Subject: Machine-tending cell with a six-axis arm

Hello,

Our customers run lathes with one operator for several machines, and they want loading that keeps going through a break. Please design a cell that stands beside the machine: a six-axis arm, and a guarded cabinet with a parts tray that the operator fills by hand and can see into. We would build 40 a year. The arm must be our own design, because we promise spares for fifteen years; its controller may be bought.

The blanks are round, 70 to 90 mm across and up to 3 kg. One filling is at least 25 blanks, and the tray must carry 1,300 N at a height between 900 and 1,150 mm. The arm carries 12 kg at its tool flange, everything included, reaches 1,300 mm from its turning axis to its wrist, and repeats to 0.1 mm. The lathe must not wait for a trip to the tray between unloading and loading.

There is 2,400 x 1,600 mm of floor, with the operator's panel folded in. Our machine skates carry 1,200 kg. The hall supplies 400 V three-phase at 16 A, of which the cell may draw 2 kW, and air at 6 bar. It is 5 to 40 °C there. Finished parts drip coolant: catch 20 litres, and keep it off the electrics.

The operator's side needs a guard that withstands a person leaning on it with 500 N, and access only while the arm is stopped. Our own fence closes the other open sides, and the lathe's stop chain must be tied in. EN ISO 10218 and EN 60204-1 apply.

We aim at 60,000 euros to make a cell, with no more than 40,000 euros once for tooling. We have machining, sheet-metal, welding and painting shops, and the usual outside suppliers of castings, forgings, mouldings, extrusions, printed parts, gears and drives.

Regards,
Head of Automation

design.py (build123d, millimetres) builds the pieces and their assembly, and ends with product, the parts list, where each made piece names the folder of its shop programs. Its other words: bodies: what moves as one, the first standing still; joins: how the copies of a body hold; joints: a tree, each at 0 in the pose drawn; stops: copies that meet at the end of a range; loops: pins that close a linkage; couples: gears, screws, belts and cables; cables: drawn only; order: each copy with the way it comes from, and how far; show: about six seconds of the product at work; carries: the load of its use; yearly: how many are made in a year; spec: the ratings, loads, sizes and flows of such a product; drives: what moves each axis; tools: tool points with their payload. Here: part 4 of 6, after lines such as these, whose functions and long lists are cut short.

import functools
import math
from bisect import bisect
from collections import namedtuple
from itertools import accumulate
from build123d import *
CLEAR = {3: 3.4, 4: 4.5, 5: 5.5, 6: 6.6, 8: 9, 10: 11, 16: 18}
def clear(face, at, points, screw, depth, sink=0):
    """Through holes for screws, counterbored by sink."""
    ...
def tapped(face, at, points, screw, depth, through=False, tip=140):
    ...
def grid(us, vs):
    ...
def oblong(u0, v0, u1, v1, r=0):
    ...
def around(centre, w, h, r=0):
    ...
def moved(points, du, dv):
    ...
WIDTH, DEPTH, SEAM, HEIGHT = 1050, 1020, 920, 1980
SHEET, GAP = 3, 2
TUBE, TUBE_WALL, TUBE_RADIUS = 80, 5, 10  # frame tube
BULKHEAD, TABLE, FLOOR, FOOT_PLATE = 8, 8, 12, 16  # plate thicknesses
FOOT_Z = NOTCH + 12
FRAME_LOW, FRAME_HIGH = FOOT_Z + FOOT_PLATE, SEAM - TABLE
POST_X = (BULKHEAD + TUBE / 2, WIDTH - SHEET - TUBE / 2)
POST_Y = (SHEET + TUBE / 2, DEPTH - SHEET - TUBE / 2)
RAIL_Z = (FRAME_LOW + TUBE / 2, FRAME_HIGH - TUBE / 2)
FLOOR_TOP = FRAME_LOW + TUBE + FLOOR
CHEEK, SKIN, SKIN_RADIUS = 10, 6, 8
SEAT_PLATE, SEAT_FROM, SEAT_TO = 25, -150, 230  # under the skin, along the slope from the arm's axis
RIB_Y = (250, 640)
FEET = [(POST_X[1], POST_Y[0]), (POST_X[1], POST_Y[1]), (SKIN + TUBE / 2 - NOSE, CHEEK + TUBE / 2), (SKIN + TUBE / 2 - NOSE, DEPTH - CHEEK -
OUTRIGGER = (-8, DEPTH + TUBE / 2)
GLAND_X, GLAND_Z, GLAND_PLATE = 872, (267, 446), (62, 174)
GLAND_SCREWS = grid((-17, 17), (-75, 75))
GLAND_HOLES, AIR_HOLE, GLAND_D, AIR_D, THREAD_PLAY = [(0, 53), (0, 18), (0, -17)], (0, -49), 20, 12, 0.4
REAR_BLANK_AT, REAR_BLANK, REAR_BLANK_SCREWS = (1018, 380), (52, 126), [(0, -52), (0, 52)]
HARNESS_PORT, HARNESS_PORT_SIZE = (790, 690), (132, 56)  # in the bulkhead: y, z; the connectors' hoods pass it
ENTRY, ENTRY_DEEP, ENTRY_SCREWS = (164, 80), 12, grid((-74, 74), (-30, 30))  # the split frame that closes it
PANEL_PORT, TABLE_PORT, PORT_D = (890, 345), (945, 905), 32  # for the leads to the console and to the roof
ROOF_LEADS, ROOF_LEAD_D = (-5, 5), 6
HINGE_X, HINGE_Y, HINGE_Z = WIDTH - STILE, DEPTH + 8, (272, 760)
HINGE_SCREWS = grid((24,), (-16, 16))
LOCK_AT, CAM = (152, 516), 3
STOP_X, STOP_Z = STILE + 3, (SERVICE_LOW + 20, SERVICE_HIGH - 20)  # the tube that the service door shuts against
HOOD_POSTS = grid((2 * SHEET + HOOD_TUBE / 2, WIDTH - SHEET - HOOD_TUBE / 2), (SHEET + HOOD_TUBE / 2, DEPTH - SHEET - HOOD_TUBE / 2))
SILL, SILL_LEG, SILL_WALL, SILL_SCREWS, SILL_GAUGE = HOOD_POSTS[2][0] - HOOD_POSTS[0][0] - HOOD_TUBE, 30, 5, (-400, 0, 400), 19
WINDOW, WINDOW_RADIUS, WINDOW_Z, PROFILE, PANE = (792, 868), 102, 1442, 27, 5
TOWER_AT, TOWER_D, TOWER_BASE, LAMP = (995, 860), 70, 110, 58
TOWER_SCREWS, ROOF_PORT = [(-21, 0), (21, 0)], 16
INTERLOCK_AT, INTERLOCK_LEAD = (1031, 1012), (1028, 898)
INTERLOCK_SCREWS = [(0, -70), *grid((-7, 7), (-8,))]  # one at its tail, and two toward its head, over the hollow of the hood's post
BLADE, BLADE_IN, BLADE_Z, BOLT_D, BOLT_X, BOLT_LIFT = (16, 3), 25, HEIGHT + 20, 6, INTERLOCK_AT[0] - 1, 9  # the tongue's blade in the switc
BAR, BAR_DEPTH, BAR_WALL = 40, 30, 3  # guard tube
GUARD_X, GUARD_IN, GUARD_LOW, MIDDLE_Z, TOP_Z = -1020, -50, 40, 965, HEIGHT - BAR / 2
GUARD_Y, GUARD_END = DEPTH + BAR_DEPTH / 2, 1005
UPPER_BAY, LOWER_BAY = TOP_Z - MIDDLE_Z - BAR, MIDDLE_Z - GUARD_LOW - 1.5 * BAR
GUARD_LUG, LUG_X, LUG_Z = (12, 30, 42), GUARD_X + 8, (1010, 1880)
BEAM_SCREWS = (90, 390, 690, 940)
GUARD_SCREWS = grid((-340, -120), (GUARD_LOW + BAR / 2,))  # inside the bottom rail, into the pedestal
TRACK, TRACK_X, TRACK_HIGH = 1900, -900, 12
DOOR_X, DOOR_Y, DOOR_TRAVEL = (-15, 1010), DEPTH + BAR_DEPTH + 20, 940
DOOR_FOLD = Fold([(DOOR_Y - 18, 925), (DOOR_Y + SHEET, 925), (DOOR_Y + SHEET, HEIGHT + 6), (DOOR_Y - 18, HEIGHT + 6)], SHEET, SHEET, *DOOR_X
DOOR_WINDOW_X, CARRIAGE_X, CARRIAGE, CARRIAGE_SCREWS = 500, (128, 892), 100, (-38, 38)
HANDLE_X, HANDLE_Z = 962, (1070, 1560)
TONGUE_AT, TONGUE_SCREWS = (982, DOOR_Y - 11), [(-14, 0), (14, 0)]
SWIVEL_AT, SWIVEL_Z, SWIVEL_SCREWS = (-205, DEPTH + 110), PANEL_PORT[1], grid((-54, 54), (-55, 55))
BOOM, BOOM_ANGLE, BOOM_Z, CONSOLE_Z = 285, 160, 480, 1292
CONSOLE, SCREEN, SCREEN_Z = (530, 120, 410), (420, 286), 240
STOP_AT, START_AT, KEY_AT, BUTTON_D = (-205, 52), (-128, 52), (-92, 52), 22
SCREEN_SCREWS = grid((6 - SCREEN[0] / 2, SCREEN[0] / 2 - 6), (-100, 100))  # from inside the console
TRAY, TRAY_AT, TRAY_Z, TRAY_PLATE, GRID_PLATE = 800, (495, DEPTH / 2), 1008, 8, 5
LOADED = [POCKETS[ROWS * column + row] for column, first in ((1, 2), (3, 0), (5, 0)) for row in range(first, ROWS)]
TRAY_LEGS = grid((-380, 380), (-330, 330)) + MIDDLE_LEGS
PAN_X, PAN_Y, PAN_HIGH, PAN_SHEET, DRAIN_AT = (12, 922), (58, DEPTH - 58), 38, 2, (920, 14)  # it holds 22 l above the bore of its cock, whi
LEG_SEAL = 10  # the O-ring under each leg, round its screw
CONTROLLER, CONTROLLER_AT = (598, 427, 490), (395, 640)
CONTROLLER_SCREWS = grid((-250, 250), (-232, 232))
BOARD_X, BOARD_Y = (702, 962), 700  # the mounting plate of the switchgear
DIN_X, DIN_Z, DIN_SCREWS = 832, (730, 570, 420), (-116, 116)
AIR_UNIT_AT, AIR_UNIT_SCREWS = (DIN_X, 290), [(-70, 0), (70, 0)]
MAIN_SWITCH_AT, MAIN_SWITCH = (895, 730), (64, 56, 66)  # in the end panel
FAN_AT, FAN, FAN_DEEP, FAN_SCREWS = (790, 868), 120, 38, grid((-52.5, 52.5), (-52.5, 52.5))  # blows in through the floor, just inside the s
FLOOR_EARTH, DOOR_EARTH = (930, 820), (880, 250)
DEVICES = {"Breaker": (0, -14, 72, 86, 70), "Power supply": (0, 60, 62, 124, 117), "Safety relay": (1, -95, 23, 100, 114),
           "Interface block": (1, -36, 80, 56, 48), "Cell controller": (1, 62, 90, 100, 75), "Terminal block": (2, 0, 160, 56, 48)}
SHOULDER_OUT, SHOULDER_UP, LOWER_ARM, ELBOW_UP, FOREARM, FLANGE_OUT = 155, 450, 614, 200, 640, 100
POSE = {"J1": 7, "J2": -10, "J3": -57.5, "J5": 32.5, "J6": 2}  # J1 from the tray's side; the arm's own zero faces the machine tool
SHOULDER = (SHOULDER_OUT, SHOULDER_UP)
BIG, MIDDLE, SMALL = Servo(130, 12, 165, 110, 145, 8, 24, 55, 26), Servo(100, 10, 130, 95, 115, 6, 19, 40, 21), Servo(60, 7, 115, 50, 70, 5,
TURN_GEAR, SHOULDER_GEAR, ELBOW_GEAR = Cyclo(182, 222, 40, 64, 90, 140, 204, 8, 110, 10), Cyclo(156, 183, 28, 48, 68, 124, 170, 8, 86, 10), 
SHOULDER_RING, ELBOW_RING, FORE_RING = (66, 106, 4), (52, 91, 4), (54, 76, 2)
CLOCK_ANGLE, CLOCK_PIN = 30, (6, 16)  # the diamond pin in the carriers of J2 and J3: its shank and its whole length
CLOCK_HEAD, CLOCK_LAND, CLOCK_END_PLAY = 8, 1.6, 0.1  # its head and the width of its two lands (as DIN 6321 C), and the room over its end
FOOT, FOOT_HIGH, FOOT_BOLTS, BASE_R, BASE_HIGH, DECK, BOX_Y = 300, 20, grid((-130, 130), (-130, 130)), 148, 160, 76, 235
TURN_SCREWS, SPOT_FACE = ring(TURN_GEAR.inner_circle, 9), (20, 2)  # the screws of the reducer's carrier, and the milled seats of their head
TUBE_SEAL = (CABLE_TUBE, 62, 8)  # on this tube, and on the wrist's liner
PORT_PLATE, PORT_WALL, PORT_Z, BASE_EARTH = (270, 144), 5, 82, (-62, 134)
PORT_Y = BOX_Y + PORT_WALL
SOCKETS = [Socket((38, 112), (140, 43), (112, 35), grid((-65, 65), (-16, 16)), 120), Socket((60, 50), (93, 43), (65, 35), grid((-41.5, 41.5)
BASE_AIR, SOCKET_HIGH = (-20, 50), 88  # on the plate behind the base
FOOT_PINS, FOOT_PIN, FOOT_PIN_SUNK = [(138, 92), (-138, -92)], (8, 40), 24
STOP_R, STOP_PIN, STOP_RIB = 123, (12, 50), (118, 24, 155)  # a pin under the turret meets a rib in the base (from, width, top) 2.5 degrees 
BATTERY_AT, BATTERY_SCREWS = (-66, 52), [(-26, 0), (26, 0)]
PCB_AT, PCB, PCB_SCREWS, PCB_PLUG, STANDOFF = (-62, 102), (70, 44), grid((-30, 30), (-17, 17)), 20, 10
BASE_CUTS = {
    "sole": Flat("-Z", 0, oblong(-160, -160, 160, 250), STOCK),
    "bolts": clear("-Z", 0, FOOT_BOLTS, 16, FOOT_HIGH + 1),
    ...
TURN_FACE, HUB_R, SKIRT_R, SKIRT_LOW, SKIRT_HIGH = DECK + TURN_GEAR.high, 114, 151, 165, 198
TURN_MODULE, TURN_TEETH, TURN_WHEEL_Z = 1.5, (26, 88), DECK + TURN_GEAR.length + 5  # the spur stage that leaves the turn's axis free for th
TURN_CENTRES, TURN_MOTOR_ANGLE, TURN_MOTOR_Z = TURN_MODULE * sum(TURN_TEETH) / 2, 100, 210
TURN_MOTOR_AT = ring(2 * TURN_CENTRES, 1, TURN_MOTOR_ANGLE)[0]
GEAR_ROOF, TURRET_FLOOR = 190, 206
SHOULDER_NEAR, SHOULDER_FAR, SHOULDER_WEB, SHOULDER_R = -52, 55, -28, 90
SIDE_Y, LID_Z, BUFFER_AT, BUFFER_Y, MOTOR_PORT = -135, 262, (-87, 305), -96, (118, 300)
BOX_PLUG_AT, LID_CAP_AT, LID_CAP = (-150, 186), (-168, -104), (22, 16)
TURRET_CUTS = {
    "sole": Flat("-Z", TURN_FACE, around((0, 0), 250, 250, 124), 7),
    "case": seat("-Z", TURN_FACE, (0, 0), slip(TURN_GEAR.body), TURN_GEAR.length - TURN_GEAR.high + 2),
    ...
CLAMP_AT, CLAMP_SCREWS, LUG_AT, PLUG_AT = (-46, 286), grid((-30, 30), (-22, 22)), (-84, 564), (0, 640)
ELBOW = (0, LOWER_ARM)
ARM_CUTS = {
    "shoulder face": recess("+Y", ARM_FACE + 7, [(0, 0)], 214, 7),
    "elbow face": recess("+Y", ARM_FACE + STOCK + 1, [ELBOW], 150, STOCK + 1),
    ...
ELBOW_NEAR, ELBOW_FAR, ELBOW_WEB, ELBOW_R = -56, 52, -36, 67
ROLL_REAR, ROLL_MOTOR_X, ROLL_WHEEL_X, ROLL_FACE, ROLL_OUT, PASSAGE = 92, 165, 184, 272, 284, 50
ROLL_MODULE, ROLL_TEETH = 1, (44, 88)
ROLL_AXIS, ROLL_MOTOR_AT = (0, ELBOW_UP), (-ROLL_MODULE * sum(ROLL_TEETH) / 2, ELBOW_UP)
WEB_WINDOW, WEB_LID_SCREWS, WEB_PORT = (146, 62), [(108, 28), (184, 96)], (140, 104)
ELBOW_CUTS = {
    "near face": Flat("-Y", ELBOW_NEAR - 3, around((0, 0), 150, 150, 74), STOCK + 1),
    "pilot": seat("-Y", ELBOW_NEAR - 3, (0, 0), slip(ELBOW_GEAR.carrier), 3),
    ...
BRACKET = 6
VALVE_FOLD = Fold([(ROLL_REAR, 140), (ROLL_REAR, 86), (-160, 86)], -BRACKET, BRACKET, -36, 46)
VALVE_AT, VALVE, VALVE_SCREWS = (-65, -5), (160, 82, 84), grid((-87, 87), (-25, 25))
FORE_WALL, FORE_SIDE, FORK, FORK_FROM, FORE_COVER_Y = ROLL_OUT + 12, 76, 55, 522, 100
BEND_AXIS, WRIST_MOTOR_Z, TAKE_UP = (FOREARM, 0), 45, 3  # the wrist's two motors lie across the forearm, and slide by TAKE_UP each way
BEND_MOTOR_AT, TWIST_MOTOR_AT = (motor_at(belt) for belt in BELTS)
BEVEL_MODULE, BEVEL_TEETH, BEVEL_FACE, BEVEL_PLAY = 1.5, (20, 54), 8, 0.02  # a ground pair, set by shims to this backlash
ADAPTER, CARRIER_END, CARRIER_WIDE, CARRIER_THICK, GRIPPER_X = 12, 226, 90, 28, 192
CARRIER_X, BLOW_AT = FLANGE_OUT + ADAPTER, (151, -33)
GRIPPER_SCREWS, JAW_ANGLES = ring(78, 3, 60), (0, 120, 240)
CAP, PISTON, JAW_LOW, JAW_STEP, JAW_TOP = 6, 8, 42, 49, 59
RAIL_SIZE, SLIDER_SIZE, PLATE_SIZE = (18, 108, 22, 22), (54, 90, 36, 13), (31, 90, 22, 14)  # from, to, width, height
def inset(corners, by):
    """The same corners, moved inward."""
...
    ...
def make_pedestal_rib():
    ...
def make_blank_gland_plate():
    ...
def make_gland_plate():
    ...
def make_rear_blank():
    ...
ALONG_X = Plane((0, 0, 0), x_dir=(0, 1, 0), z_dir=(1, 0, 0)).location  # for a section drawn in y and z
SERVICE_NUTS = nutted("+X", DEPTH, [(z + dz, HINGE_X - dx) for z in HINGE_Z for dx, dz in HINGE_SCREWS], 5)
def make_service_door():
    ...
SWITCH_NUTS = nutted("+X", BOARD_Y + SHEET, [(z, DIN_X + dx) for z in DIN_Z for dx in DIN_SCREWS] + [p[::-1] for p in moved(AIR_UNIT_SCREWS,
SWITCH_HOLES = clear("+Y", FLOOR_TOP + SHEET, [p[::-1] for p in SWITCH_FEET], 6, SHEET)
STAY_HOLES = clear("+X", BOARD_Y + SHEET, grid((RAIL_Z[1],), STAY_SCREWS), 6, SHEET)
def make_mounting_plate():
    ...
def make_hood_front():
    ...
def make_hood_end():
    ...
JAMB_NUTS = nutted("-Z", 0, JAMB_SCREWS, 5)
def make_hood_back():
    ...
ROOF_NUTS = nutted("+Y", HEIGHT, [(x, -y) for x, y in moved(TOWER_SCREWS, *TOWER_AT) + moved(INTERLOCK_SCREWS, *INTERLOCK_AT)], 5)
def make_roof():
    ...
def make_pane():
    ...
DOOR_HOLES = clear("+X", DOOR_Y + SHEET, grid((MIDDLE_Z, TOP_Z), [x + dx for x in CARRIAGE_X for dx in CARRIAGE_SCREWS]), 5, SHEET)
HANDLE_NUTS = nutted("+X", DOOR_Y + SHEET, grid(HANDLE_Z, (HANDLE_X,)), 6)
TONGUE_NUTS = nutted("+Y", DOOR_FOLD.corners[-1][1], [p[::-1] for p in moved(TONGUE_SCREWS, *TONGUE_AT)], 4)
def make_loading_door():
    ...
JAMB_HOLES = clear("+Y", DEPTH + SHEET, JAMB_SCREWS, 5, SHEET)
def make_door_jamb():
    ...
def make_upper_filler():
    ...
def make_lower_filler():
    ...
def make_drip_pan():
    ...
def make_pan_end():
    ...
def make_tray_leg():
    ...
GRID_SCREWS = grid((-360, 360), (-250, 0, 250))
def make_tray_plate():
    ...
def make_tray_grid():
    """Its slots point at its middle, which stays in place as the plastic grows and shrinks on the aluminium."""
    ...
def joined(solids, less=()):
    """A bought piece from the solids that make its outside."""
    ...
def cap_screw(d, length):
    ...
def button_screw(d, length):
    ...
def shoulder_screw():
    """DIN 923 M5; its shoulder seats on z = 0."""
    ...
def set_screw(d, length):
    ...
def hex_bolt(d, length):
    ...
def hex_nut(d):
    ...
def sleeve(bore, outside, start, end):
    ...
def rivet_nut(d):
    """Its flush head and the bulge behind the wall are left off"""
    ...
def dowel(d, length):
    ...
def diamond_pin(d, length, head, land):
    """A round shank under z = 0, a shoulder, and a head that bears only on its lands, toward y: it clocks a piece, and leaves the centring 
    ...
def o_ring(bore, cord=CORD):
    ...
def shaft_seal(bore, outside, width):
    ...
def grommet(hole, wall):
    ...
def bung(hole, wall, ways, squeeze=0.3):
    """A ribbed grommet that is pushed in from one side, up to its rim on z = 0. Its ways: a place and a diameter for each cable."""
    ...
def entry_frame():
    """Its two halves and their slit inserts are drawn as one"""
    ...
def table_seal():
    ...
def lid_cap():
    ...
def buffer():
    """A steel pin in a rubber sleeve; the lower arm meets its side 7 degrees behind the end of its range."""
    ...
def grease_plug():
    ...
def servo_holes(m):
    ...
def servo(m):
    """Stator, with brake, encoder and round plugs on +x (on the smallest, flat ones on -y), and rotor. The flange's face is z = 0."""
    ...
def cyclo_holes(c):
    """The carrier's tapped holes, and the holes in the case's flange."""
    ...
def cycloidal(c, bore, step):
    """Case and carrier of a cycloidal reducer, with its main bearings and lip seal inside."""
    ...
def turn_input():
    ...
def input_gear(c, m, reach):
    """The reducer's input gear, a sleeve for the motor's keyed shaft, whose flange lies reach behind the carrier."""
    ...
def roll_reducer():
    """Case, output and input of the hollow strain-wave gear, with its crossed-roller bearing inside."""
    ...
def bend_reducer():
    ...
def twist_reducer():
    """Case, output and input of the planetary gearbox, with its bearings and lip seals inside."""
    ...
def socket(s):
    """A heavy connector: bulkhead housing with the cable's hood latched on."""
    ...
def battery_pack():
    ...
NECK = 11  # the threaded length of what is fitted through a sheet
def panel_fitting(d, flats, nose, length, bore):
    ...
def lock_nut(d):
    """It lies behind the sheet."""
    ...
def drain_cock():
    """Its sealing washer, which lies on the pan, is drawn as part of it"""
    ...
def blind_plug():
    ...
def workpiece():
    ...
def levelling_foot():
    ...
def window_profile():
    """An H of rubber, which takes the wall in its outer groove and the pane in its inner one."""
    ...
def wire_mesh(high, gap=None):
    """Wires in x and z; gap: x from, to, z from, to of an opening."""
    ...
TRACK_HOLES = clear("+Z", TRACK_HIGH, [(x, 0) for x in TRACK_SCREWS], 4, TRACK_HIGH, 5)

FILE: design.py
CARRIAGE_HOLES = tapped("+Z", DOOR_Y - DEPTH - BAR_DEPTH, [(x, 0) for x in CARRIAGE_SCREWS], 5, 8, True)


def track_section(play):
    half = [(7.5 + play, -1 * bool(play)), (7.5 + play, 5 - play), (6 + play, 6.5), (7.5 + play, 8 + play), (7.5 + play, TRACK_HIGH + play)]
    return half + [(-y, z) for y, z in half[::-1]]


def track():
    stop = CARRIAGE_X[0] - CARRIAGE / 2 - DOOR_TRAVEL - TRACK_X
    return joined([prism(track_section(0), "X", 0, TRACK), brick(0, -14, 0, stop - 8, 14, 17), rod(10, "X", stop - 8, stop, (0, 12.5))], removed(TRACK_HOLES))


def carriage():
    return joined([brick(-CARRIAGE / 2, -17, 3, CARRIAGE / 2, 17, CARRIAGE_HOLES.at)], [prism(track_section(0.05), "X", -60, 60), *removed(CARRIAGE_HOLES)])


def door_handle():
    low, high = HANDLE_Z
    feet = [prism([(-17, 0), (17, 0), (17, 72, 16), (-17, 72, 16)], "Z", z - 14, z + 14) for z in HANDLE_Z]
    return joined([*feet, rod(28, "Z", low, high, (0, 55))], removed(clear("+Y", 72, [(0, z) for z in HANDLE_Z], 6, 72, 64)))


def hinge_leaf(side):
    """side 1 is the leaf on the cabinet, -1 that on the door; the knuckle is the z axis."""
    y = DEPTH - HINGE_Y
    leaf = prism(around((side * 22, 0), 28, 54, 3), "Y", y, y + 6)
    spans = [(-27, -10), (10, 27)] if side > 0 else [(-9.9, 9.9)]
    knuckles = [s for a, b in spans for s in (rod(15, "Z", a, b), brick(min(0, side * 12), y + 1, a, max(0, side * 12), y + 6, b))]
    holes = removed(clear("+Y", y + 6, [(side * x, z) for x, z in HINGE_SCREWS], 5, 6))
    return joined([leaf, *knuckles, rod(6, "Z", -11, 11)], holes) if side > 0 else joined([leaf, *knuckles], [rod(6.1, "Z", -11, 11), *holes])


def lock_housing():
    return joined([turned([(0, 0), (15, 0), (14, 8, 2), (0, 8)]), rod(GLAND_D, "Z", -NECK, 0)], [rod(10.1, "Z", -NECK, 10)])


CAM_Z = -SHEET - BAR - 0.1
CAM_THREAD = tapped("-Z", CAM_Z - CAM, [(0, 0)], 4, 10)


def lock_handle():
    return joined([rod(10, "Z", CAM_Z, 9), rod(14, "Z", CAM_Z, -NECK - 0.05), prism(around((0, 0), 8, 8), "Z", CAM_Z - CAM, CAM_Z), rod(20, "Z", 8.05, 34), prism(around((0, 0), 72, 15, 7), "Z", 22, 36)],
                  [*removed(CAM_THREAD), brick(-1, -4, 18, 1, 4, 36)])


def lock_keys():
    """The key in the lock, with the ring and the spare key that hang from it, drawn as one"""
    loop = Solid.make_torus(10, 1, Plane((0, 12, 50), z_dir=(0, 0, 1)))
    spare = [rod(21, "X", -1, 1, (30, 50)), brick(-1, 38, 46, 1, 66, 54)]
    return joined([brick(-1, -4, 18, 1, 4, 39), rod(21, "X", -1, 1, (0, 47)), loop, *(s.rotate(Axis((0, 0, 50), (0, 1, 0)), 60) for s in spare)])


def lock_cam():
    return joined([prism(oblong(-34, -9, 10, 9, 5), "Z", CAM_Z - CAM, CAM_Z)], [prism(around((0, 0), 8.04, 8.04), "Z", CAM_Z - CAM, CAM_Z)])


def tower_stand():
    return joined([turned([(11.5, 0), (28, 0), (28, 4), (15.5, 4), (12.5, 9), (12.5, 84), (8, 84), (8, 6), (11.5, 3.5)])], removed(through(TOWER_SCREWS, CLEAR[5], 4)))


def tower_base():
    r = TOWER_D / 2
    return joined([turned([(12.5, 70), (r - 6, 72), (r, 82), (r, TOWER_BASE), (0, TOWER_BASE), (0, 84), (12.5, 84)])])


def tower_lamp():
    r = TOWER_D / 2
    return joined([turned([(0, 0), (r + 1, 0), (r + 1, 7), (r - 1, 8), (r - 1, LAMP), (0, LAMP)])])


def tower_cap():
    return joined([turned([(0, 0), (TOWER_D / 2 + 1, 0), (TOWER_D / 2 + 1, 9, 4), (0, 11)])])


SWITCH_BODY, BOLT_AT, SLOT_Z = oblong(-18, -82, 18, 62, 4), (BOLT_X - INTERLOCK_AT[0], TONGUE_AT[1] - INTERLOCK_AT[1]), BLADE_Z - HEIGHT
BOLT_LOW, BOLT_LONG = SLOT_Z - 4, 18


def interlock():
    """Its head has the slot for the tongue, and the guide of the bolt."""
    slot = brick(-18, BOLT_AT[1] - BLADE[0] / 2 - 0.5, SLOT_Z - 0.5, BLADE_IN - 15, BOLT_AT[1] + BLADE[0] / 2 + 0.5, SLOT_Z + BLADE[1] + 0.5)
    seams = [s.cut(prism(inset(SWITCH_BODY, 0.6), "Z", 0, 43.4)) for s in (brick(-18, 28, 0, 18, 29, 44), brick(-18, -82, 36, 18, 28, 37))]
    return joined([prism(SWITCH_BODY, "Z", 0, 44)], [slot, rod(BOLT_D + 0.1, "Z", BOLT_LOW, BOLT_LOW + BOLT_LONG + BOLT_LIFT, BOLT_AT), *seams, *removed(clear("+Z", 44, INTERLOCK_SCREWS, 5, 44, 37))])


def interlock_bolt():
    """A spring holds it down through the tongue's window, and the switch's solenoid lifts it; neither is drawn"""
    return joined([rod(BOLT_D, "Z", BOLT_LOW, BOLT_LOW + BOLT_LONG, BOLT_AT)])


def interlock_tongue():
    low, tip = BLADE_Z - DOOR_FOLD.corners[-1][1], INTERLOCK_AT[0] - 18 + BLADE_IN - TONGUE_AT[0]
    window = prism(around((BOLT_X - TONGUE_AT[0], 0), BOLT_D + 1, BOLT_D + 1), "Z", low, low + BLADE[1])
    return joined([prism(around((0, 0), 46, 24, 3), "Z", 0, 24), prism(oblong(18, -BLADE[0] / 2, tip, BLADE[0] / 2, 2), "Z", low, low + BLADE[1])], [window, *removed(clear("+Z", 24, TONGUE_SCREWS, 4, 24, 18))])


def swivel_bracket():
    y = DEPTH - SWIVEL_AT[1]
    return joined([prism(around((0, 0), 132, 144, 14), "Y", y, y + 12), brick(-30, y + 10, -42, 30, 0, 42), rod(92, "Z", -46, 70)],
                  [*removed(clear("+Y", y + 12, SWIVEL_SCREWS, 8, 12)), rod(60.1, "Z", 20, 70), rod(70.1, "Z", 20, 30.05), rod(36, "Y", y, 0), rod(42, "Z", -24, 30)])


def support_arm():
    """The boom along x, from the swivel's axis, and the post that stands on its end."""
    z = BOOM_Z - SWIVEL_Z
    top = CONSOLE_Z - SWIVEL_Z
    elbow = lambda x: prism(around((x, 0), 96, 70, 22), "Z", z - 52, z + 48)
    return joined([rod(60, "Z", 20.05, 72), rod(70, "Z", 20.05, 30), rod(92, "Z", 70.05, z - 50), elbow(0), prism(around((0, z), 59, 85, 16), "X", 0, BOOM), elbow(BOOM),
                   prism(around((BOOM, 0), 76, 59, 22), "Z", z, top - 50), turned([(0, top - 62), (42, top - 62), (46, top - 34), (46, top - 20.05), (30, top - 20.05), (30, top - 10), (35, top - 10), (35, top - 2), (0, top - 2)], "Z", (BOOM, 0))],
                  [rod(36, "Z", 0, z + 18), rod(36, "X", 0, BOOM, (0, z)), rod(36, "Z", z - 18, top, (BOOM, 0))])


def swivel_cap():
    return joined([rod(95, "Z", -46, 8)], [rod(92, "Z", -46, 8), brick(-50, -50, -46, 50, 18, 8)])


def boom_cap():
    low = BOOM_Z - SWIVEL_Z - 52
    return joined([prism(around((BOOM, 0), 99, 73, 23.5), "Z", low - 1.5, low + 60)], [prism(around((BOOM, 0), 96, 70, 22), "Z", low, low + 60), brick(0, -40, low - 2, BOOM + 10, 40, low + 60)])


def console_corner():
    return joined([prism([(-24, 0), (0, 0, 10), (0, -24), (1.5, -24), (1.5, 1.5, 11.5), (-24, 1.5)], "Y", 20 - CONSOLE[1] / 2, CONSOLE[1] / 2 - 6)])


SCREEN_HOLES = clear("+Y", SHEET - CONSOLE[1] / 2, moved(SCREEN_SCREWS, 0, SCREEN_Z), 4, SHEET)
SCREEN_THREADS = tapped("-Z", 0, SCREEN_SCREWS, 4, 5.5)._replace(kind="tap through")


def console_cover(smaller, y, thickness):
    return prism(around((0, CONSOLE[2] / 2), CONSOLE[0] - smaller, CONSOLE[2] - smaller), "Y", y, y + thickness)


def console():
    width, deep, high = CONSOLE
    shell = stacked(around((0, high / 2), width, high, 10), "Y", [(-deep / 2, 6), (6 - deep / 2, 0), (deep / 2 - 6, 0), (deep / 2, 6)])
    seams = [console_cover(28, -deep / 2, 1).cut(console_cover(34, -deep / 2, 1)), console_cover(28, deep / 2 - 1.5, 1.5), console_cover(44, 0, deep / 2), *removed(SCREEN_HOLES)]
    return joined([shell, prism(around((0, 0), 130, 104, 26), "Z", -20, 1)],
                  [brick(8 - width / 2, 3 - deep / 2, 8, width / 2 - 8, deep / 2 - 3, high - 8), *seams, prism(around((0, SCREEN_Z), SCREEN[0] - 24, SCREEN[1] - 24), "Y", -deep / 2, 0),
                   *(rod(BUTTON_D + 0.3, "Y", -deep / 2, 0, p) for p in (STOP_AT, START_AT, KEY_AT)), rod(60.1, "Z", -20, -5), rod(70.1, "Z", -10.05, -1.95), rod(36, "Z", -5, 10)])


def touch_panel():
    return joined([prism(around((0, 0), *SCREEN, 5), "Z", 0, 6), prism(around((0, 0), SCREEN[0] - 24.2, SCREEN[1] - 24.2), "Z", -70, 0)], [prism(around((0, 0), SCREEN[0] - 46, SCREEN[1] - 52), "Z", 5.5, 6), *removed(SCREEN_THREADS)])


def panel_button(*front):
    return joined([turned([(0, -45), (9, -45), (9, -NECK), (BUTTON_D / 2, -NECK), (BUTTON_D / 2, 0), *front])])


def main_switch():
    """The switch behind the sheet, and its lockable handle, whose neck screws into it."""
    wide, high, deep = MAIN_SWITCH
    return (joined([prism(around((0, 0), wide, high, 4), "Z", -SHEET - deep, -SHEET)], [rod(BUTTON_D, "Z", -NECK - 2, 0)]),
            joined([rod(BUTTON_D, "Z", -NECK, 0), prism(around((0, 0), 66, 66, 6), "Z", 0, 8), rod(54, "Z", 8, 20), prism(around((0, 0), 14, 58, 5), "Z", 20, 36)]))


def filter_fan():
    rings = [turned(oblong(r, 0, r + 6, FAN_DEEP)) for r in range(24, 56, 9)]
    spokes = [brick(-58, -2, 0, 58, 2, FAN_DEEP), brick(-2, -58, 0, 2, 58, FAN_DEEP)]
    return joined([prism(around((0, 0), FAN, FAN, 6), "Z", 0, FAN_DEEP).cut(*rings, *removed(through(FAN_SCREWS, CLEAR[4], FAN_DEEP))), *spokes])


def weld_stud():
    return joined([turned([(0, 0), (7, 0), (7, 1), (3, 1), (3, 10), (0, 10)])])


def controller():
    length, deep, high = CONTROLLER
    vents = [brick(-250, deep / 2 - 2, z, -60, deep / 2, z + 6) for z in range(60, 220, 16)]
    return joined([brick(-length / 2, -deep / 2, 0, length / 2, deep / 2, high), *(brick(x - 20, -250, 0, x + 20, 250, 4) for x in (-250, 250)), rod(60, "Y", deep / 2, deep / 2 + 24, (-180, 400))],
                  [*vents, *removed(through(CONTROLLER_SCREWS, CLEAR[8], 4))])


def din_section(play):
    half = [(13.5 + play, -play), (13.5 + play, 6.5 - play), (17.5 + play, 6.5 - play), (17.5 + play, 7.5)]
    return half + [(-y, z) for y, z in half[::-1]]


def din_rail():
    """EN 60715, 35 x 7.5."""
    return joined([prism(din_section(0), "X", -125, 125)], [brick(-125, -12.5, 1, 125, 12.5, 8), *removed(through([(x, 0) for x in DIN_SCREWS], CLEAR[5], 1))])


def rail_device(name):
    _, _, wide, high, deep = DEVICES[name]
    return joined([brick(-wide / 2, -high / 2, 4, wide / 2, high / 2, 0.7 * deep), brick(-wide / 2, -0.28 * high, 4, wide / 2, 0.28 * high, deep)], [prism(din_section(0.02), "X", -100, 100)])


def air_unit():
    """Shut-off valve, filter-regulator with gauge, and dump valve with pressure switch."""
    return joined([brick(-80, -12, 0, 80, 12, 4), brick(-60, -20, 4, 60, 20, 50), rod(34, "Y", -78, 62, (0, 28)), rod(38, "Z", 50, 66), rod(26, "Y", 0, 50, (-40, 28)), brick(26, 20, 12, 54, 58, 44)],
                  removed(through(AIR_UNIT_SCREWS, CLEAR[5], 4)))


# ---------------------------------------------------------------- where the links stand

TURRET_PLACE = BASE_PLACE * Rot(0, 0, POSE["J1"])
ARM_PLACE = TURRET_PLACE * Pos(SHOULDER_OUT, 0, SHOULDER_UP) * Rot(0, POSE["J2"], 0)
ELBOW_PLACE = ARM_PLACE * Pos(0, 0, LOWER_ARM) * Rot(0, -POSE["J3"], 0)
FORE_PLACE = ELBOW_PLACE * Pos(0, 0, ELBOW_UP)
WRIST_PLACE = FORE_PLACE * Pos(FOREARM, 0, 0) * Rot(0, -POSE["J5"], 0)
TOOL_PLACE = WRIST_PLACE * Rot(POSE["J6"], 0, 0)
GRIPPERS = [TOOL_PLACE * Rot(flip, 0, 0) * Pos(GRIPPER_X, 0, CARRIER_THICK / 2) for flip in (0, 180)]
JAWS = [gripper * Rot(0, 0, angle) for gripper in GRIPPERS for angle in JAW_ANGLES]
RAILS = [jaw * Pos(0, 0, JAW_TOP) for jaw in JAWS]
SLIDERS = [rail * Pos(0, 0, RAIL_SIZE[3]) for rail in RAILS]
PLATES = [slider * Pos(0, 0, SLIDER_SIZE[3]) for slider in SLIDERS]

TURN_UNIT = TURRET_PLACE * Pos(0, 0, DECK)
TURN_MESH = TURRET_PLACE * Pos(0, 0, TURN_WHEEL_Z) * Rot(0, 0, TURN_MOTOR_ANGLE)
TURN_MOTOR = TURRET_PLACE * facing("-Z", TURN_MOTOR_Z, TURN_MOTOR_AT)
TURN_PINION_PLACE = TURRET_PLACE * Pos(*TURN_MOTOR_AT, TURN_WHEEL_Z - 2) * Rot(0, 0, TURN_MOTOR_ANGLE + 180 / TURN_TEETH[0])
SHOULDER_UNIT, SHOULDER_MOTOR = TURRET_PLACE * facing("-Y", SHOULDER_NEAR, SHOULDER), TURRET_PLACE * facing("-Y", SHOULDER_FAR, SHOULDER, -90)
ELBOW_UNIT, ELBOW_MOTOR = ELBOW_PLACE * facing("-Y", ELBOW_NEAR), ELBOW_PLACE * facing("-Y", ELBOW_FAR)
ROLL_UNIT, ROLL_MOTOR = FORE_PLACE * facing("+X", 0), ELBOW_PLACE * facing("+X", ROLL_MOTOR_X, ROLL_MOTOR_AT, 90)
ROLL_PINION_X = ROLL_WHEEL_X + ROLL_WHEEL.width + 1
ROLL_PINION_PLACE = ELBOW_PLACE * facing("-X", ROLL_PINION_X, ROLL_MOTOR_AT, 180 / ROLL_TEETH[0])
BEND_UNIT, TWIST_UNIT = FORE_PLACE * facing("-Y", 0, BEND_AXIS), WRIST_PLACE * facing("+Y", 0)
BEVEL_PLACE = TWIST_UNIT * Rot(0, 0, (180 - POSE["J6"] * BEVEL_TEETH[1]) / BEVEL_TEETH[0])
WRIST_MOTORS = [FORE_PLACE * facing("-Y", -FORE_SIDE, BEND_MOTOR_AT), FORE_PLACE * facing("+Y", FORE_SIDE, TWIST_MOTOR_AT)]
MOTOR_PULLEYS, WRIST_PULLEYS = [motor * Pos(0, 0, -FORE_SIDE) for motor in WRIST_MOTORS], [BEND_UNIT, TWIST_UNIT]
NOSE_PLACE, FLANGE_PLACE = WRIST_PLACE * facing("+X", 0), TOOL_PLACE * facing("+X", 0)
ADAPTER_PLACE = FLANGE_PLACE * Pos(0, 0, FLANGE_OUT)
PORT_PLACE, UNION_PLACE = BASE_PLACE * facing("-Y", PORT_Y), BASE_PLACE * facing("+Y", PORT_Y, BASE_AIR)
SOCKET_PLACES = [BASE_PLACE * facing("+Y", PORT_Y, s.at) for s in SOCKETS]
VALVE_PLACE = ELBOW_PLACE * Pos(*VALVE_AT, VALVE_FOLD.corners[1][1] + BRACKET)
FEED_PLACE = TOOL_PLACE * facing("-Z", -CARRIER_THICK / 2, BLOW_AT, -60)
COLLAR_PLACES = [TURRET_PLACE * Plane(CONDUIT_MOUTH, z_dir=CONDUIT_EXIT).location * Pos(0, 0, 5), ELBOW_PLACE * Plane(ELBOW_MOUTH, z_dir=-Vector(ELBOW_ENTRY)).location * Pos(0, 0, 1)]
CLAMP_PLACE = ARM_PLACE * Pos(CLAMP_AT[0], 0, CLAMP_AT[1])

FRONT, REAR = facing("-Y", SHEET), facing("-Y", DEPTH)
TOP_RAILS = [facing("+X", POST_X[0] + TUBE / 2, (y, RAIL_Z[1]), -90) for y in POST_Y]
BEAMS = [facing("+X", GUARD_X, (GUARD_Y, TOP_Z), -90), facing("+X", GUARD_X + BAR, (GUARD_Y, MIDDLE_Z), -90)]
STAY_PLACE = facing("+X", BOARD_X[0], (BOARD_Y - BAR_DEPTH / 2, RAIL_Z[1]), -90)
# the rivet nuts of each thread: the copy that takes them, where it lies, and its holes
NUTTED = {
    4: [("Top beam-1", BEAMS[0], TOP_BEAM.holes[0]), ("Middle beam-1", BEAMS[1], MIDDLE_BEAM.holes[0]), ("Loading door-1", ALONG_X, TONGUE_NUTS)],
    5: [("Front panel-1", FRONT, FRONT_NUTS), ("Hinge stile-1", REAR, HINGE_NUTS), ("Service door-1", ALONG_X, SERVICE_NUTS), ("Mounting plate-1", ALONG_X, SWITCH_NUTS),
        ("Hood back-1", REAR, JAMB_NUTS), ("Roof-1", UPEND, ROOF_NUTS)],
    6: [("Top beam-1", BEAMS[0], TOP_BEAM.holes[1]), ("Middle beam-1", BEAMS[1], MIDDLE_BEAM.holes[1]), ("Loading door-1", ALONG_X, HANDLE_NUTS), ("Plate stay-1", STAY_PLACE, STAY.holes[0])],
    8: [(f"Top rail-{k + 1}", place, TOP_RAIL.holes[1]) for k, place in enumerate(TOP_RAILS)],
}
GLAND_PLACES = [facing("-Y", 0, (GLAND_X, z)) for z in GLAND_Z]
WINDOWS = [facing("-Y", SHEET / 2, (WIDTH / 2, WINDOW_Z)), facing("+X", WIDTH - SHEET / 2, (DEPTH / 2, WINDOW_Z)), facing("-Y", DOOR_Y + SHEET / 2, (DOOR_WINDOW_X, WINDOW_Z))]
TRACKS = [facing("+Y", DEPTH + BAR_DEPTH, (TRACK_X, z)) for z in (MIDDLE_Z, TOP_Z)]
HINGES, LOCK_PLACE = [Pos(HINGE_X, HINGE_Y, z) for z in HINGE_Z], facing("+Y", DEPTH, LOCK_AT)
TOWER_PLACE, TRAY_PLACE = Pos(*TOWER_AT, HEIGHT), Pos(*TRAY_AT, TRAY_Z)
ENTRY_PLACE, DRAIN_PLACE = facing("-X", 0, HARNESS_PORT), facing("-X", PAN_X[0] + PAN_SHEET - SHEET, (DRAIN_AT[0], SEAM + DRAIN_AT[1]), 180)
INTERLOCK_PLACE, TONGUE_PLACE = Pos(*INTERLOCK_AT, HEIGHT), Pos(*TONGUE_AT, DOOR_FOLD.corners[-1][1])
SWIVEL_PLACE = Pos(*SWIVEL_AT, SWIVEL_Z)
BOOM_PLACE = SWIVEL_PLACE * Rot(0, 0, BOOM_ANGLE)
CONSOLE_PLACE = BOOM_PLACE * Pos(BOOM, 0, CONSOLE_Z - SWIVEL_Z) * Rot(0, 0, -BOOM_ANGLE)
BUTTON_PLACES = [CONSOLE_PLACE * facing("-Y", -CONSOLE[1] / 2, p) for p in (STOP_AT, START_AT, KEY_AT)]
DIN_PLACES = [facing("+Y", BOARD_Y + SHEET, (DIN_X, z)) for z in DIN_Z]
DEVICE_PLACES = {name: DIN_PLACES[row] * Pos(x, 0, 0) for name, (row, x, *_) in DEVICES.items()}
AIR_UNIT_PLACE = facing("+Y", BOARD_Y + SHEET, AIR_UNIT_AT, 180)
MAIN_SWITCH_PLACE, FAN_PLACE = facing("+X", WIDTH, MAIN_SWITCH_AT), Pos(*FAN_AT, FLOOR_TOP)
EARTH_PLACES = [Pos(*FLOOR_EARTH, FLOOR_TOP), facing("-Y", DEPTH - SHEET, DOOR_EARTH), BASE_PLACE * facing("+Y", PORT_Y, BASE_EARTH)]
MESH_GAP = (SWIVEL_AT[0] - 72 - GUARD_X - BAR, SWIVEL_AT[0] + 72 - GUARD_X - BAR, SWIVEL_Z - 80 - GUARD_LOW - BAR, SWIVEL_Z + 80 - GUARD_LOW - BAR)


def at(places, piece):
    return [place * piece for place in places]


def screws(place, holes, screw, lift=0, back=False):
    """A screw in each hole, its head lift above the seat; with back, the head lies at the hole's other end."""
    places = place if isinstance(place, list) else [place]
    return [p * h * (Pos(0, 0, -holes.depth) * Rot(180, 0, 0) if back else Pos()) * screw for p in places for h in heads(holes, lift)]


if __name__ == "__main__":
    turn_case, turn_carrier = cycloidal(TURN_GEAR, 54, 80.1)
    shoulder_case, shoulder_carrier = cycloidal(SHOULDER_GEAR, 18.1, 24.1)
    elbow_case, elbow_carrier = cycloidal(ELBOW_GEAR, 18.1, 24.1)
    roll_case, roll_output, roll_input = roll_reducer()
    bend_case, bend_output, bend_input = bend_reducer()
    twist_case, twist_output, twist_input = twist_reducer()
    lamp, device = tower_lamp(), {name: rail_device(name) for name in DEVICES}
    assembly = Compound(children=[
        *at([Pos(x, y, FRAME_LOW) * Rot(0, 0, 180 * (x > WIDTH / 2)) for x in POST_X for y in POST_Y], make_post()),  # Post
        *at([facing("+X", POST_X[0] + TUBE / 2, (y, RAIL_Z[0]), -90) for y in POST_Y], make_long_rail()),  # Long rail
        *at(TOP_RAILS, make_top_rail()),  # Top rail
        *at([facing("+Y", POST_Y[0] + TUBE / 2, (x, z), 90) for z in RAIL_Z for x in POST_X], make_cross_rail()),  # Cross rail
        Pos(0, 0, FLOOR_TOP - FLOOR) * make_floor_plate(),  # Floor plate-1
        ALONG_X * make_bulkhead(),  # Bulkhead-1
        facing("-Y", CHEEK) * make_front_cheek(),  # Front cheek-1
        REAR * make_rear_cheek(),  # Rear cheek-1
        *at([facing("-Y", y + CHEEK / 2) for y in RIB_Y], make_pedestal_rib()),  # Pedestal rib
        SKIN_PLACE * Pos(0, 0, -SKIN - SEAT_PLATE) * make_arm_seat(),  # Arm seat-1
        UPEND * make_pedestal_skin(),  # Pedestal skin-1
        SKIN_PLACE * make_arm_pad(),  # Arm pad-1
        *at([BASE_PLACE * Pos(*p, -FOOT_PIN_SUNK) for p in FOOT_PINS], dowel(*FOOT_PIN)),  # Foot dowel
        STAY_PLACE * make_plate_stay(),  # Plate stay-1
        *at([Pos(*p, FOOT_Z) for p in FEET + [OUTRIGGER]], make_foot_plate()),  # Foot plate
        *at([Pos(*p, 0) for p in FEET + [OUTRIGGER]], levelling_foot()),  # Levelling foot
        *at([Pos(*p, FOOT_Z - 14.8) for p in FEET + [OUTRIGGER]], hex_nut(16)),  # Foot nut
        FRONT * make_front_strip(),  # Front strip-1
        FRONT * make_front_panel(),  # Front panel-1
        FRONT * make_front_corner(),  # Front corner-1
        facing("+X", WIDTH - SHEET) * make_end_panel(),  # End panel-1
        REAR * make_hinge_stile(),  # Hinge stile-1
        REAR * make_lock_stile(),  # Lock stile-1
        REAR * make_rear_skirt(),  # Rear skirt-1
        REAR * make_rear_lintel(),  # Rear lintel-1
        Pos(STOP_X, DEPTH - SHEET - BAR / 2, STOP_Z[0]) * Rot(0, 0, 90) * make_door_stop(),  # Door stop-1
        GLAND_PLACES[0] * make_gland_plate(),  # Gland plate-1
        GLAND_PLACES[1] * make_blank_gland_plate(),  # Blank gland plate-1
        facing("+Y", DEPTH, REAR_BLANK_AT) * make_rear_blank(),  # Rear blank-1
        *screws(GLAND_PLACES, through(GLAND_SCREWS, 5), button_screw(5, 12)),  # Gland plate screw
        *screws(facing("+Y", DEPTH, REAR_BLANK_AT), through(REAR_BLANK_SCREWS, 5), button_screw(5, 12)),  # Gland plate screw
        *at([GLAND_PLACES[0] * Pos(*p, SHEET) for p in GLAND_HOLES[:2]], blind_plug()),  # Blind plug
        GLAND_PLACES[0] * Pos(*GLAND_HOLES[2], SHEET) * panel_fitting(GLAND_D, 26, 22, 28, 10),  # Supply gland-1
        *at([GLAND_PLACES[0] * Pos(*p, SHEET) for p in GLAND_HOLES] + [LOCK_PLACE], lock_nut(GLAND_D)),  # Gland nut
        GLAND_PLACES[0] * Pos(*AIR_HOLE, SHEET) * panel_fitting(AIR_D, 19, 15, 34, 8),  # Air coupling-1
        *at([GLAND_PLACES[0] * Pos(*AIR_HOLE, SHEET), UNION_PLACE * Pos(0, 0, SHEET - PORT_WALL)], lock_nut(AIR_D)),  # Air nut
        facing("+X", 0, PANEL_PORT) * grommet(PORT_D, BULKHEAD),  # Bulkhead grommet-1
        facing("+Z", SEAM, TABLE_PORT) * bung(PORT_D, TABLE, [((0, y), ROOF_LEAD_D) for y in ROOF_LEADS], 1.2),  # Table grommet-1
        ENTRY_PLACE * entry_frame(),  # Harness grommet-1
        *screws(ENTRY_PLACE, through(ENTRY_SCREWS, 5, ENTRY_DEEP), cap_screw(5, 20)),  # Entry screw
        Pos(*CONTROLLER_AT, FLOOR_TOP) * controller(),  # Arm controller-1
        *screws(Pos(), FLOOR_TAPS[0]._replace(at=FLOOR_TOP), cap_screw(8, 16), 4),  # Controller screw
        ALONG_X * make_mounting_plate(),  # Mounting plate-1
        *screws(ALONG_X, SWITCH_HOLES, cap_screw(6, 12)),  # Mounting plate screw
        *screws(ALONG_X, STAY_HOLES, button_screw(6, 16)),  # Stay screw
        *at(DIN_PLACES, din_rail()),  # Top-hat rail
        *screws(DIN_PLACES, through([(x, 0) for x in DIN_SCREWS], 5, 1), button_screw(5, 10)),  # Rail screw
        MAIN_SWITCH_PLACE * main_switch()[0],  # Main switch-1
        MAIN_SWITCH_PLACE * main_switch()[1],  # Main switch handle-1
        FAN_PLACE * filter_fan(),  # Filter fan-1
        *screws(FAN_PLACE, through(FAN_SCREWS, 4, FAN_DEEP), cap_screw(4, 45)),  # Fan screw
        *at(EARTH_PLACES, weld_stud()),  # Earth stud
        *at([p * Pos(0, 0, 1) for p in EARTH_PLACES], hex_nut(6)),  # Earth nut
        DEVICE_PLACES["Breaker"] * device["Breaker"],  # Breaker-1
        DEVICE_PLACES["Power supply"] * device["Power supply"],  # Power supply-1
        DEVICE_PLACES["Safety relay"] * device["Safety relay"],  # Safety relay-1
        DEVICE_PLACES["Interface block"] * device["Interface block"],  # Interface block-1
        DEVICE_PLACES["Cell controller"] * device["Cell controller"],  # Cell controller-1
        DEVICE_PLACES["Terminal block"] * device["Terminal block"],  # Terminal block-1
        AIR_UNIT_PLACE * air_unit(),  # Air unit-1
        *screws(AIR_UNIT_PLACE, through(AIR_UNIT_SCREWS, 5, 4), button_screw(5, 12)),  # Air unit screw

        ALONG_X * make_service_door(),  # Service door-1
        *at(HINGES, hinge_leaf(1)),  # Fixed leaf
        *at(HINGES, hinge_leaf(-1)),  # Moving leaf
        *screws(HINGES, clear("+Y", DEPTH - HINGE_Y + 6, HINGE_SCREWS, 5, 6), button_screw(5, 16)),  # Hinge screw
        *screws(HINGES, clear("+Y", DEPTH - HINGE_Y + 6, [(-x, z) for x, z in HINGE_SCREWS], 5, 6), button_screw(5, 16)),  # Hinge screw
        LOCK_PLACE * lock_housing(),  # Lock housing-1
        LOCK_PLACE * lock_handle(),  # Lock handle-1
        LOCK_PLACE * lock_keys(),  # Lock keys-1
        LOCK_PLACE * lock_cam(),  # Lock cam-1
        *screws(LOCK_PLACE, CAM_THREAD, sleeve(4.3, 12, 0, 1)),  # Cam washer
        *screws(LOCK_PLACE, CAM_THREAD, cap_screw(4, 8), 1),  # Cam screw
        Pos(0, 0, FRAME_HIGH) * make_table(),  # Table-1
        Pos(0, 0, FRAME_HIGH) * table_seal(),  # Table seal-1
        *screws(Pos(), through(TABLE_SCREWS, 8, SEAM), cap_screw(8, 20)),  # Table screw
        Pos(0, 0, SEAM) * UPEND * make_drip_pan(),  # Drip pan-1
        *at([facing("-Y", y, (0, SEAM)) for y in (PAN_Y[0] + PAN_SHEET, PAN_Y[1])], make_pan_end()),  # Pan end
        DRAIN_PLACE * drain_cock(),  # Drain cock-1
        DRAIN_PLACE * lock_nut(AIR_D),  # Drain nut-1
        *at([Pos(*p, SEAM + PAN_SHEET + GROOVE_DEEP / 2) for p in LEG_POINTS], o_ring(LEG_SEAL)),  # Leg O-ring
        *at([Pos(*p, SEAM + PAN_SHEET) for p in LEG_POINTS], make_tray_leg()),  # Tray leg
        *screws(Pos(), clear("-Z", FRAME_HIGH, LEG_POINTS, 8, TABLE), button_screw(8, 20)),  # Tray screw
        TRAY_PLACE * Pos(0, 0, -TRAY_PLATE) * make_tray_plate(),  # Tray plate-1
        *screws(TRAY_PLACE, through(TRAY_LEGS, 8, 0), button_screw(8, 20)),  # Tray screw
        TRAY_PLACE * make_tray_grid(),  # Tray grid-1
        *screws(TRAY_PLACE, through(GRID_SCREWS, 5, 0), shoulder_screw()),  # Grid screw
        *at([TRAY_PLACE * Pos(*p, 0) for p in LOADED], workpiece()),  # Workpiece
        *at([Pos(*p, SEAM) * Rot(0, 0, 180 * (p[0] > WIDTH / 2)) for p in HOOD_POSTS], make_hood_post()),  # Hood post
        *at([facing("+X", SILL_MIDDLE - SILL / 2, (SHEET, SEAM)), facing("-X", SILL_MIDDLE + SILL / 2, (DEPTH - SHEET, SEAM), 180)], make_hood_sill()),  # Hood sill
        *screws(Pos(), through(SILL_POINTS, 6, SEAM + SILL_WALL), button_screw(6, 12)),  # Sill screw
        FRONT * make_hood_front(),  # Hood front-1
        REAR * make_hood_back(),  # Hood back-1
        facing("+X", WIDTH - SHEET) * make_hood_end(),  # Hood end-1
        UPEND * make_roof(),  # Roof-1
        *at(WINDOWS, window_profile()),  # Window profile
        *at([w * Pos(0, 0, -PANE / 2) for w in WINDOWS], make_pane()),  # Pane
        BEAMS[0] * make_top_beam(),  # Top beam-1
        BEAMS[1] * make_middle_beam(),  # Middle beam-1
        Pos(GUARD_X + BAR / 2, GUARD_Y, GUARD_LOW) * make_guard_post(),  # Guard post-1
        *at([facing("+X", LUG_X, (DEPTH + BAR_DEPTH, z)) for z in LUG_Z], make_guard_lug()),  # Guard lug
        facing("+X", GUARD_X + BAR, (GUARD_Y, GUARD_LOW + BAR / 2), -90) * make_guard_rail(),  # Guard rail-1
        Pos(GUARD_IN - BAR / 2, GUARD_Y, MIDDLE_Z + BAR / 2) * make_upper_stile(),  # Upper stile-1
        Pos(GUARD_IN - BAR / 2, GUARD_Y, GUARD_LOW + BAR) * make_lower_stile(),  # Lower stile-1
        facing("-Y", GUARD_Y + 9) * make_upper_filler(),  # Upper filler-1
        facing("-Y", GUARD_Y + 9) * make_lower_filler(),  # Lower filler-1
        Pos(GUARD_X + BAR, GUARD_Y, MIDDLE_Z + BAR / 2) * wire_mesh(UPPER_BAY),  # Upper mesh-1
        Pos(GUARD_X + BAR, GUARD_Y, GUARD_LOW + BAR) * wire_mesh(LOWER_BAY, MESH_GAP),  # Lower mesh-1
        *screws(Pos(), clear("-Y", DEPTH - SHEET, grid(BEAM_SCREWS, (MIDDLE_Z, TOP_Z)), 6, SHEET), button_screw(6, 16)),  # Beam screw
        *at([facing("+Y", DEPTH + BAR_WALL, p) for p in GUARD_SCREWS], cap_screw(6, 12)),  # Guard screw
        *at(TRACKS, track()),  # Door track
        *screws(TRACKS, TRACK_HOLES, cap_screw(4, 16)),  # Track screw
        *at([t * Pos(x - TRACK_X, 0, 0) for t in TRACKS for x in CARRIAGE_X], carriage()),  # Door carriage
        ALONG_X * make_loading_door(),  # Loading door-1
        *screws(ALONG_X, DOOR_HOLES, button_screw(5, 8)),  # Door screw
        Pos(HANDLE_X, DOOR_Y + SHEET, 0) * door_handle(),  # Door handle-1
        *screws(ALONG_X, HANDLE_NUTS, cap_screw(6, 20), 8),  # Handle screw
        make_door_jamb(),  # Door jamb-1
        *screws(Pos(), JAMB_HOLES, button_screw(5, 12)),  # Jamb screw
        INTERLOCK_PLACE * interlock(),  # Door interlock-1
        INTERLOCK_PLACE * interlock_bolt(),  # Interlock bolt-1
        *screws(INTERLOCK_PLACE, through(INTERLOCK_SCREWS, 5, 7), cap_screw(5, 16)),  # Interlock screw
        TONGUE_PLACE * interlock_tongue(),  # Interlock tongue-1
        *screws(TONGUE_PLACE, through(TONGUE_SCREWS, 4, 6), cap_screw(4, 16)),  # Tongue screw
        *at([Pos(*p, HEIGHT) for p in (TOWER_AT, INTERLOCK_LEAD)], bung(ROOF_PORT, SHEET, [((0, 0), ROOF_PORT - 5)])),  # Roof grommet
        TOWER_PLACE * tower_stand(),  # Tower stand-1
        *screws(TOWER_PLACE, through(TOWER_SCREWS, 5, 4), button_screw(5, 12)),  # Tower screw
        TOWER_PLACE * tower_base(),  # Tower base-1
        TOWER_PLACE * Pos(0, 0, TOWER_BASE) * lamp,  # Green lamp-1
        TOWER_PLACE * Pos(0, 0, TOWER_BASE + LAMP) * lamp,  # Amber lamp-1
        TOWER_PLACE * Pos(0, 0, TOWER_BASE + 2 * LAMP) * lamp,  # Red lamp-1
        TOWER_PLACE * Pos(0, 0, TOWER_BASE + 3 * LAMP) * tower_cap(),  # Tower cap-1
        SWIVEL_PLACE * swivel_bracket(),  # Swivel bracket-1
        SWIVEL_PLACE * swivel_cap(),  # Swivel cap-1
        *screws(SWIVEL_PLACE, clear("+Y", DEPTH - SWIVEL_AT[1] + 12, SWIVEL_SCREWS, 8, 12), cap_screw(8, 20)),  # Swivel screw
        BOOM_PLACE * support_arm(),  # Support arm-1
        BOOM_PLACE * boom_cap(),  # Boom cap-1
        CONSOLE_PLACE * console(),  # Console-1
        *at([CONSOLE_PLACE * Pos(x * CONSOLE[0] / 2, 0, z * CONSOLE[2]) * Rot(0, 90 * k, 0) for k, (x, z) in enumerate(((1, 1), (1, 0), (-1, 0), (-1, 1)))], console_corner()),  # Console corner
        CONSOLE_PLACE * facing("-Y", -CONSOLE[1] / 2, (0, SCREEN_Z)) * touch_panel(),  # Touch panel-1
        *screws(CONSOLE_PLACE, SCREEN_HOLES, cap_screw(4, 8)),  # Panel screw
        CONSOLE_PLACE * joined([console_cover(29, CONSOLE[1] / 2 - 1.5, 1.5)]),  # Console back-1
        *at(BUTTON_PLACES, lock_nut(BUTTON_D)),  # Button nut
        BUTTON_PLACES[0] * panel_button((30, 0), (30, 3), (14, 10), (14, 24), (19, 24), (19, 42, 5), (0, 44)),  # Emergency stop-1
        BUTTON_PLACES[1] * panel_button((15, 0), (15, 12, 3), (0, 12)),  # Start button-1
        BUTTON_PLACES[2] * panel_button((15, 0), (15, 10), (10, 12), (9, 26, 3), (0, 26)),  # Mode switch-1
        *[nut for _, place, holes in NUTTED[4] for nut in screws(place, holes, rivet_nut(4))],  # Rivet nut M4
        *[nut for _, place, holes in NUTTED[5] for nut in screws(place, holes, rivet_nut(5))],  # Rivet nut M5
        *[nut for _, place, holes in NUTTED[6] for nut in screws(place, holes, rivet_nut(6))],  # Rivet nut M6
        *[nut for _, place, holes in NUTTED[8] for nut in screws(place, holes, rivet_nut(8))],  # Rivet nut M8
        BASE_PLACE * make_base(),  # Base-1
        *at([BASE_PLACE * Pos(*p, FOOT_HIGH - 1) for p in FOOT_BOLTS], sleeve(17, 30, 0, 3)),  # Foot washer
        *at([BASE_PLACE * Pos(*p, FOOT_HIGH + 2) for p in FOOT_BOLTS], hex_bolt(16, 55)),  # Foot bolt
        BASE_PLACE * make_cable_tube(),  # Cable tube-1
        PORT_PLACE * make_connector_plate(),  # Connector plate-1
        *screws(BASE_PLACE, BASE_CUTS["port screws"], cap_screw(5, 12), PORT_WALL),  # Connector plate screw
        SOCKET_PLACES[0] * socket(SOCKETS[0]),  # Harness socket-1
        SOCKET_PLACES[1] * socket(SOCKETS[1]),  # Signal socket-1
        *[screw for place, s in zip(SOCKET_PLACES, SOCKETS) for screw in screws(place, through(s.screws, 4, 4), cap_screw(4, 8))],  # Socket screw
        UNION_PLACE * panel_fitting(AIR_D, 17, 13, 20, 8),  # Air union-1
        PORT_PLACE * Pos(*BATTERY_AT, PORT_WALL) * battery_pack(),  # Encoder battery-1
        *screws(PORT_PLACE * Pos(*BATTERY_AT, PORT_WALL), through(BATTERY_SCREWS, 4, 2), button_screw(4, 6)),  # Battery screw
        *at([PORT_PLACE * Pos(*p, 0) for p in STANDOFF_HOLES.points], sleeve(3, 4.2, 0, STANDOFF)),  # Standoff
        PORT_PLACE * Pos(*PCB_AT, STANDOFF) * make_battery_board(),  # Battery board-1
        *screws(PORT_PLACE * Pos(*PCB_AT, STANDOFF), through(PCB_SCREWS, 3, 1.6), button_screw(3, 6)),  # Board screw
        BASE_PLACE * Pos(0, 0, DECK) * turn_carrier,  # Turn carrier-1
        *screws(BASE_PLACE, BASE_CUTS["carrier"], cap_screw(10, 35), -SPOT_FACE[1]),  # Turn carrier screw
        TURN_UNIT * turn_case,  # Turn case-1
        TURN_UNIT * Pos(0, 0, TURN_GEAR.high + 8) * o_ring(TURN_GEAR.body - 3),  # Turn O-ring-1
        *screws(TURN_UNIT, cyclo_holes(TURN_GEAR)[1], cap_screw(8, 40)),  # Turn case screw
        TURN_MESH * Pos(0, 0, DECK - TURN_WHEEL_Z) * turn_input(),  # Turn input-1
        TURN_MESH * make_turn_wheel(),  # Turn wheel-1
        *screws(TURN_MESH, TURN_WHEEL.holes, cap_screw(4, 20)),  # Turn wheel screw
        TURRET_PLACE * make_turret(),  # Turret-1
        TURRET_PLACE * Pos(0, 0, GEAR_ROOF) * shaft_seal(*TUBE_SEAL),  # Tube seal-1
        TURRET_PLACE * Pos(0, -STOP_R, TURN_FACE) * dowel(*STOP_PIN),  # Stop pin-1
        TURN_MOTOR * servo(MIDDLE)[0],  # Turn stator-1
        TURN_PINION_PLACE * Pos(0, 0, TURN_MOTOR_Z - TURN_WHEEL_Z + 2) * Rot(180, 0, 0) * servo(MIDDLE)[1],  # Turn rotor-1
        TURN_PINION_PLACE * make_turn_pinion(),  # Turn pinion-1
        *screws(TURN_PINION_PLACE, TURN_PINION.holes, set_screw(5, 6), -1),  # Turn set screw
        *screws(TURN_MOTOR, servo_holes(MIDDLE), cap_screw(6, 20)),  # Turn motor screw
        TURRET_PLACE * Pos(0, 0, LID_Z) * make_turret_lid(),  # Turret lid-1
        *screws(TURRET_PLACE, TURRET_CUTS["lid screws"], cap_screw(4, 10), SHEET),  # Turret lid screw
        TURRET_PLACE * Pos(*LID_CAP_AT, LID_Z + SHEET) * lid_cap(),  # Lid cap-1
        TURRET_PLACE * make_turret_cover(),  # Turret cover-1
        *screws(TURRET_PLACE, SIDE_HOLES, cap_screw(5, 45)),  # Turret cover screw
        TURRET_PLACE * facing("-Y", BUFFER_Y, BUFFER_AT) * buffer(),  # Buffer-1
        SHOULDER_UNIT * shoulder_carrier,  # Shoulder carrier-1
        SHOULDER_UNIT * Rot(0, 0, CLOCK_ANGLE) * Pos(SHOULDER_GEAR.inner_circle / 2, 0, 0) * diamond_pin(*CLOCK_PIN, CLOCK_HEAD, CLOCK_LAND),  # Reducer dowel-1
        TURRET_PLACE * facing("-Y", SHOULDER_WEB + SHOULDER_RING[2], SHOULDER) * make_shoulder_pressure_ring(),  # Shoulder pressure ring-1
        *screws(TURRET_PLACE, TURRET_CUTS["carrier"], cap_screw(10, 45), -SHOULDER_RING[2], back=True),  # Shoulder carrier screw
        SHOULDER_MOTOR * servo(BIG)[0],  # Shoulder stator-1
        SHOULDER_UNIT * Pos(0, 0, SHOULDER_NEAR - SHOULDER_FAR) * servo(BIG)[1],  # Shoulder rotor-1
        SHOULDER_UNIT * input_gear(SHOULDER_GEAR, BIG, SHOULDER_FAR - SHOULDER_NEAR),  # Shoulder input-1
        *screws(SHOULDER_MOTOR, servo_holes(BIG), cap_screw(8, 25)),  # Shoulder motor screw
        ARM_PLACE * facing("-Y", SHOULDER_NEAR) * shoulder_case,  # Shoulder case-1
        SHOULDER_UNIT * Pos(0, 0, SHOULDER_GEAR.high + 8) * o_ring(SHOULDER_GEAR.body - 3),  # Shoulder O-ring-1
        ARM_PLACE * make_lower_arm(),  # Lower arm-1
        *screws(ARM_PLACE, ARM_CUTS["shoulder screws"], cap_screw(8, 60)),  # Shoulder case screw
        *screws(ARM_PLACE, ARM_CUTS["sunk screws"], cap_screw(8, 45)),  # Sunk case screw
        *screws(ARM_PLACE, ARM_CUTS["plug"], grease_plug()),  # Grease plug
        *screws(ARM_PLACE, ARM_CUTS["hub plug"], grease_plug()),  # Grease plug
        *[plug for name in ("plug", "outlet", "box plug", "top plug") for plug in screws(TURRET_PLACE, TURRET_CUTS[name], grease_plug())],  # Grease plug
        *screws(ELBOW_PLACE, ELBOW_CUTS["plug"], grease_plug()),  # Grease plug
        TURRET_PLACE * facing("+Y", 46, MOTOR_PORT) * sleeve(30, 36.6, 0, 18),  # Motor grommet-1
        *at(COLLAR_PLACES, sleeve(CONDUIT_D, CONDUIT_D + 3.4, -COLLAR / 2, COLLAR / 2)),  # Conduit grommet
        CLAMP_PLACE * make_conduit_clamp(),  # Conduit clamp-1
        *screws(CLAMP_PLACE, CLAMP_HOLES, sleeve(6.4, CLAMP_SLEEVE - 0.5, -CLAMP_HOLES.depth, 0) + sleeve(6.4, 11.5, -SLEEVE_COLLAR, 0)),  # Clamp sleeve
        *screws(CLAMP_PLACE, CLAMP_HOLES, cap_screw(6, 20)),  # Clamp screw
        ARM_PLACE * facing("-Y", ELBOW_NEAR, ELBOW) * elbow_case,  # Elbow case-1
        ELBOW_UNIT * Pos(0, 0, ELBOW_GEAR.high + 8) * o_ring(ELBOW_GEAR.body - 3),  # Elbow O-ring-1
        *screws(ARM_PLACE, ARM_CUTS["elbow screws"], cap_screw(5, 30), ELBOW_GEAR.high - ELBOW_GEAR.low),  # Elbow case screw
        ELBOW_UNIT * elbow_carrier,  # Elbow carrier-1
        ELBOW_PLACE * make_elbow_housing(),  # Elbow housing-1
        ELBOW_UNIT * Rot(0, 0, CLOCK_ANGLE) * Pos(ELBOW_GEAR.inner_circle / 2, 0, 0) * diamond_pin(*CLOCK_PIN, CLOCK_HEAD, CLOCK_LAND),  # Reducer dowel-2
        ELBOW_PLACE * facing("-Y", ELBOW_WEB + ELBOW_RING[2]) * make_elbow_pressure_ring(),  # Elbow pressure ring-1
        *screws(ELBOW_PLACE, ELBOW_CUTS["carrier"], cap_screw(8, 35), -ELBOW_RING[2], back=True),  # Elbow carrier screw
        ELBOW_MOTOR * Rot(0, 0, 90) * servo(MIDDLE)[0],  # Elbow stator-1
        ELBOW_MOTOR * servo(MIDDLE)[1],  # Elbow rotor-1
        ELBOW_UNIT * input_gear(ELBOW_GEAR, MIDDLE, ELBOW_FAR - ELBOW_NEAR),  # Elbow input-1
        *screws(ELBOW_MOTOR, servo_holes(MIDDLE), cap_screw(6, 20)),  # Elbow motor screw
        ELBOW_PLACE * facing("-Y", ELBOW_FAR + SHEET) * make_elbow_lid(),  # Elbow lid-1
        ELBOW_PLACE * facing("+Y", ELBOW_FAR, WEB_WINDOW) * grommet(PORT_D, SHEET),  # Elbow grommet-1
        *screws(ELBOW_PLACE, ELBOW_CUTS["lid screws"], cap_screw(4, 10), SHEET),  # Elbow lid screw
        ROLL_UNIT * roll_case,  # Roll case-1
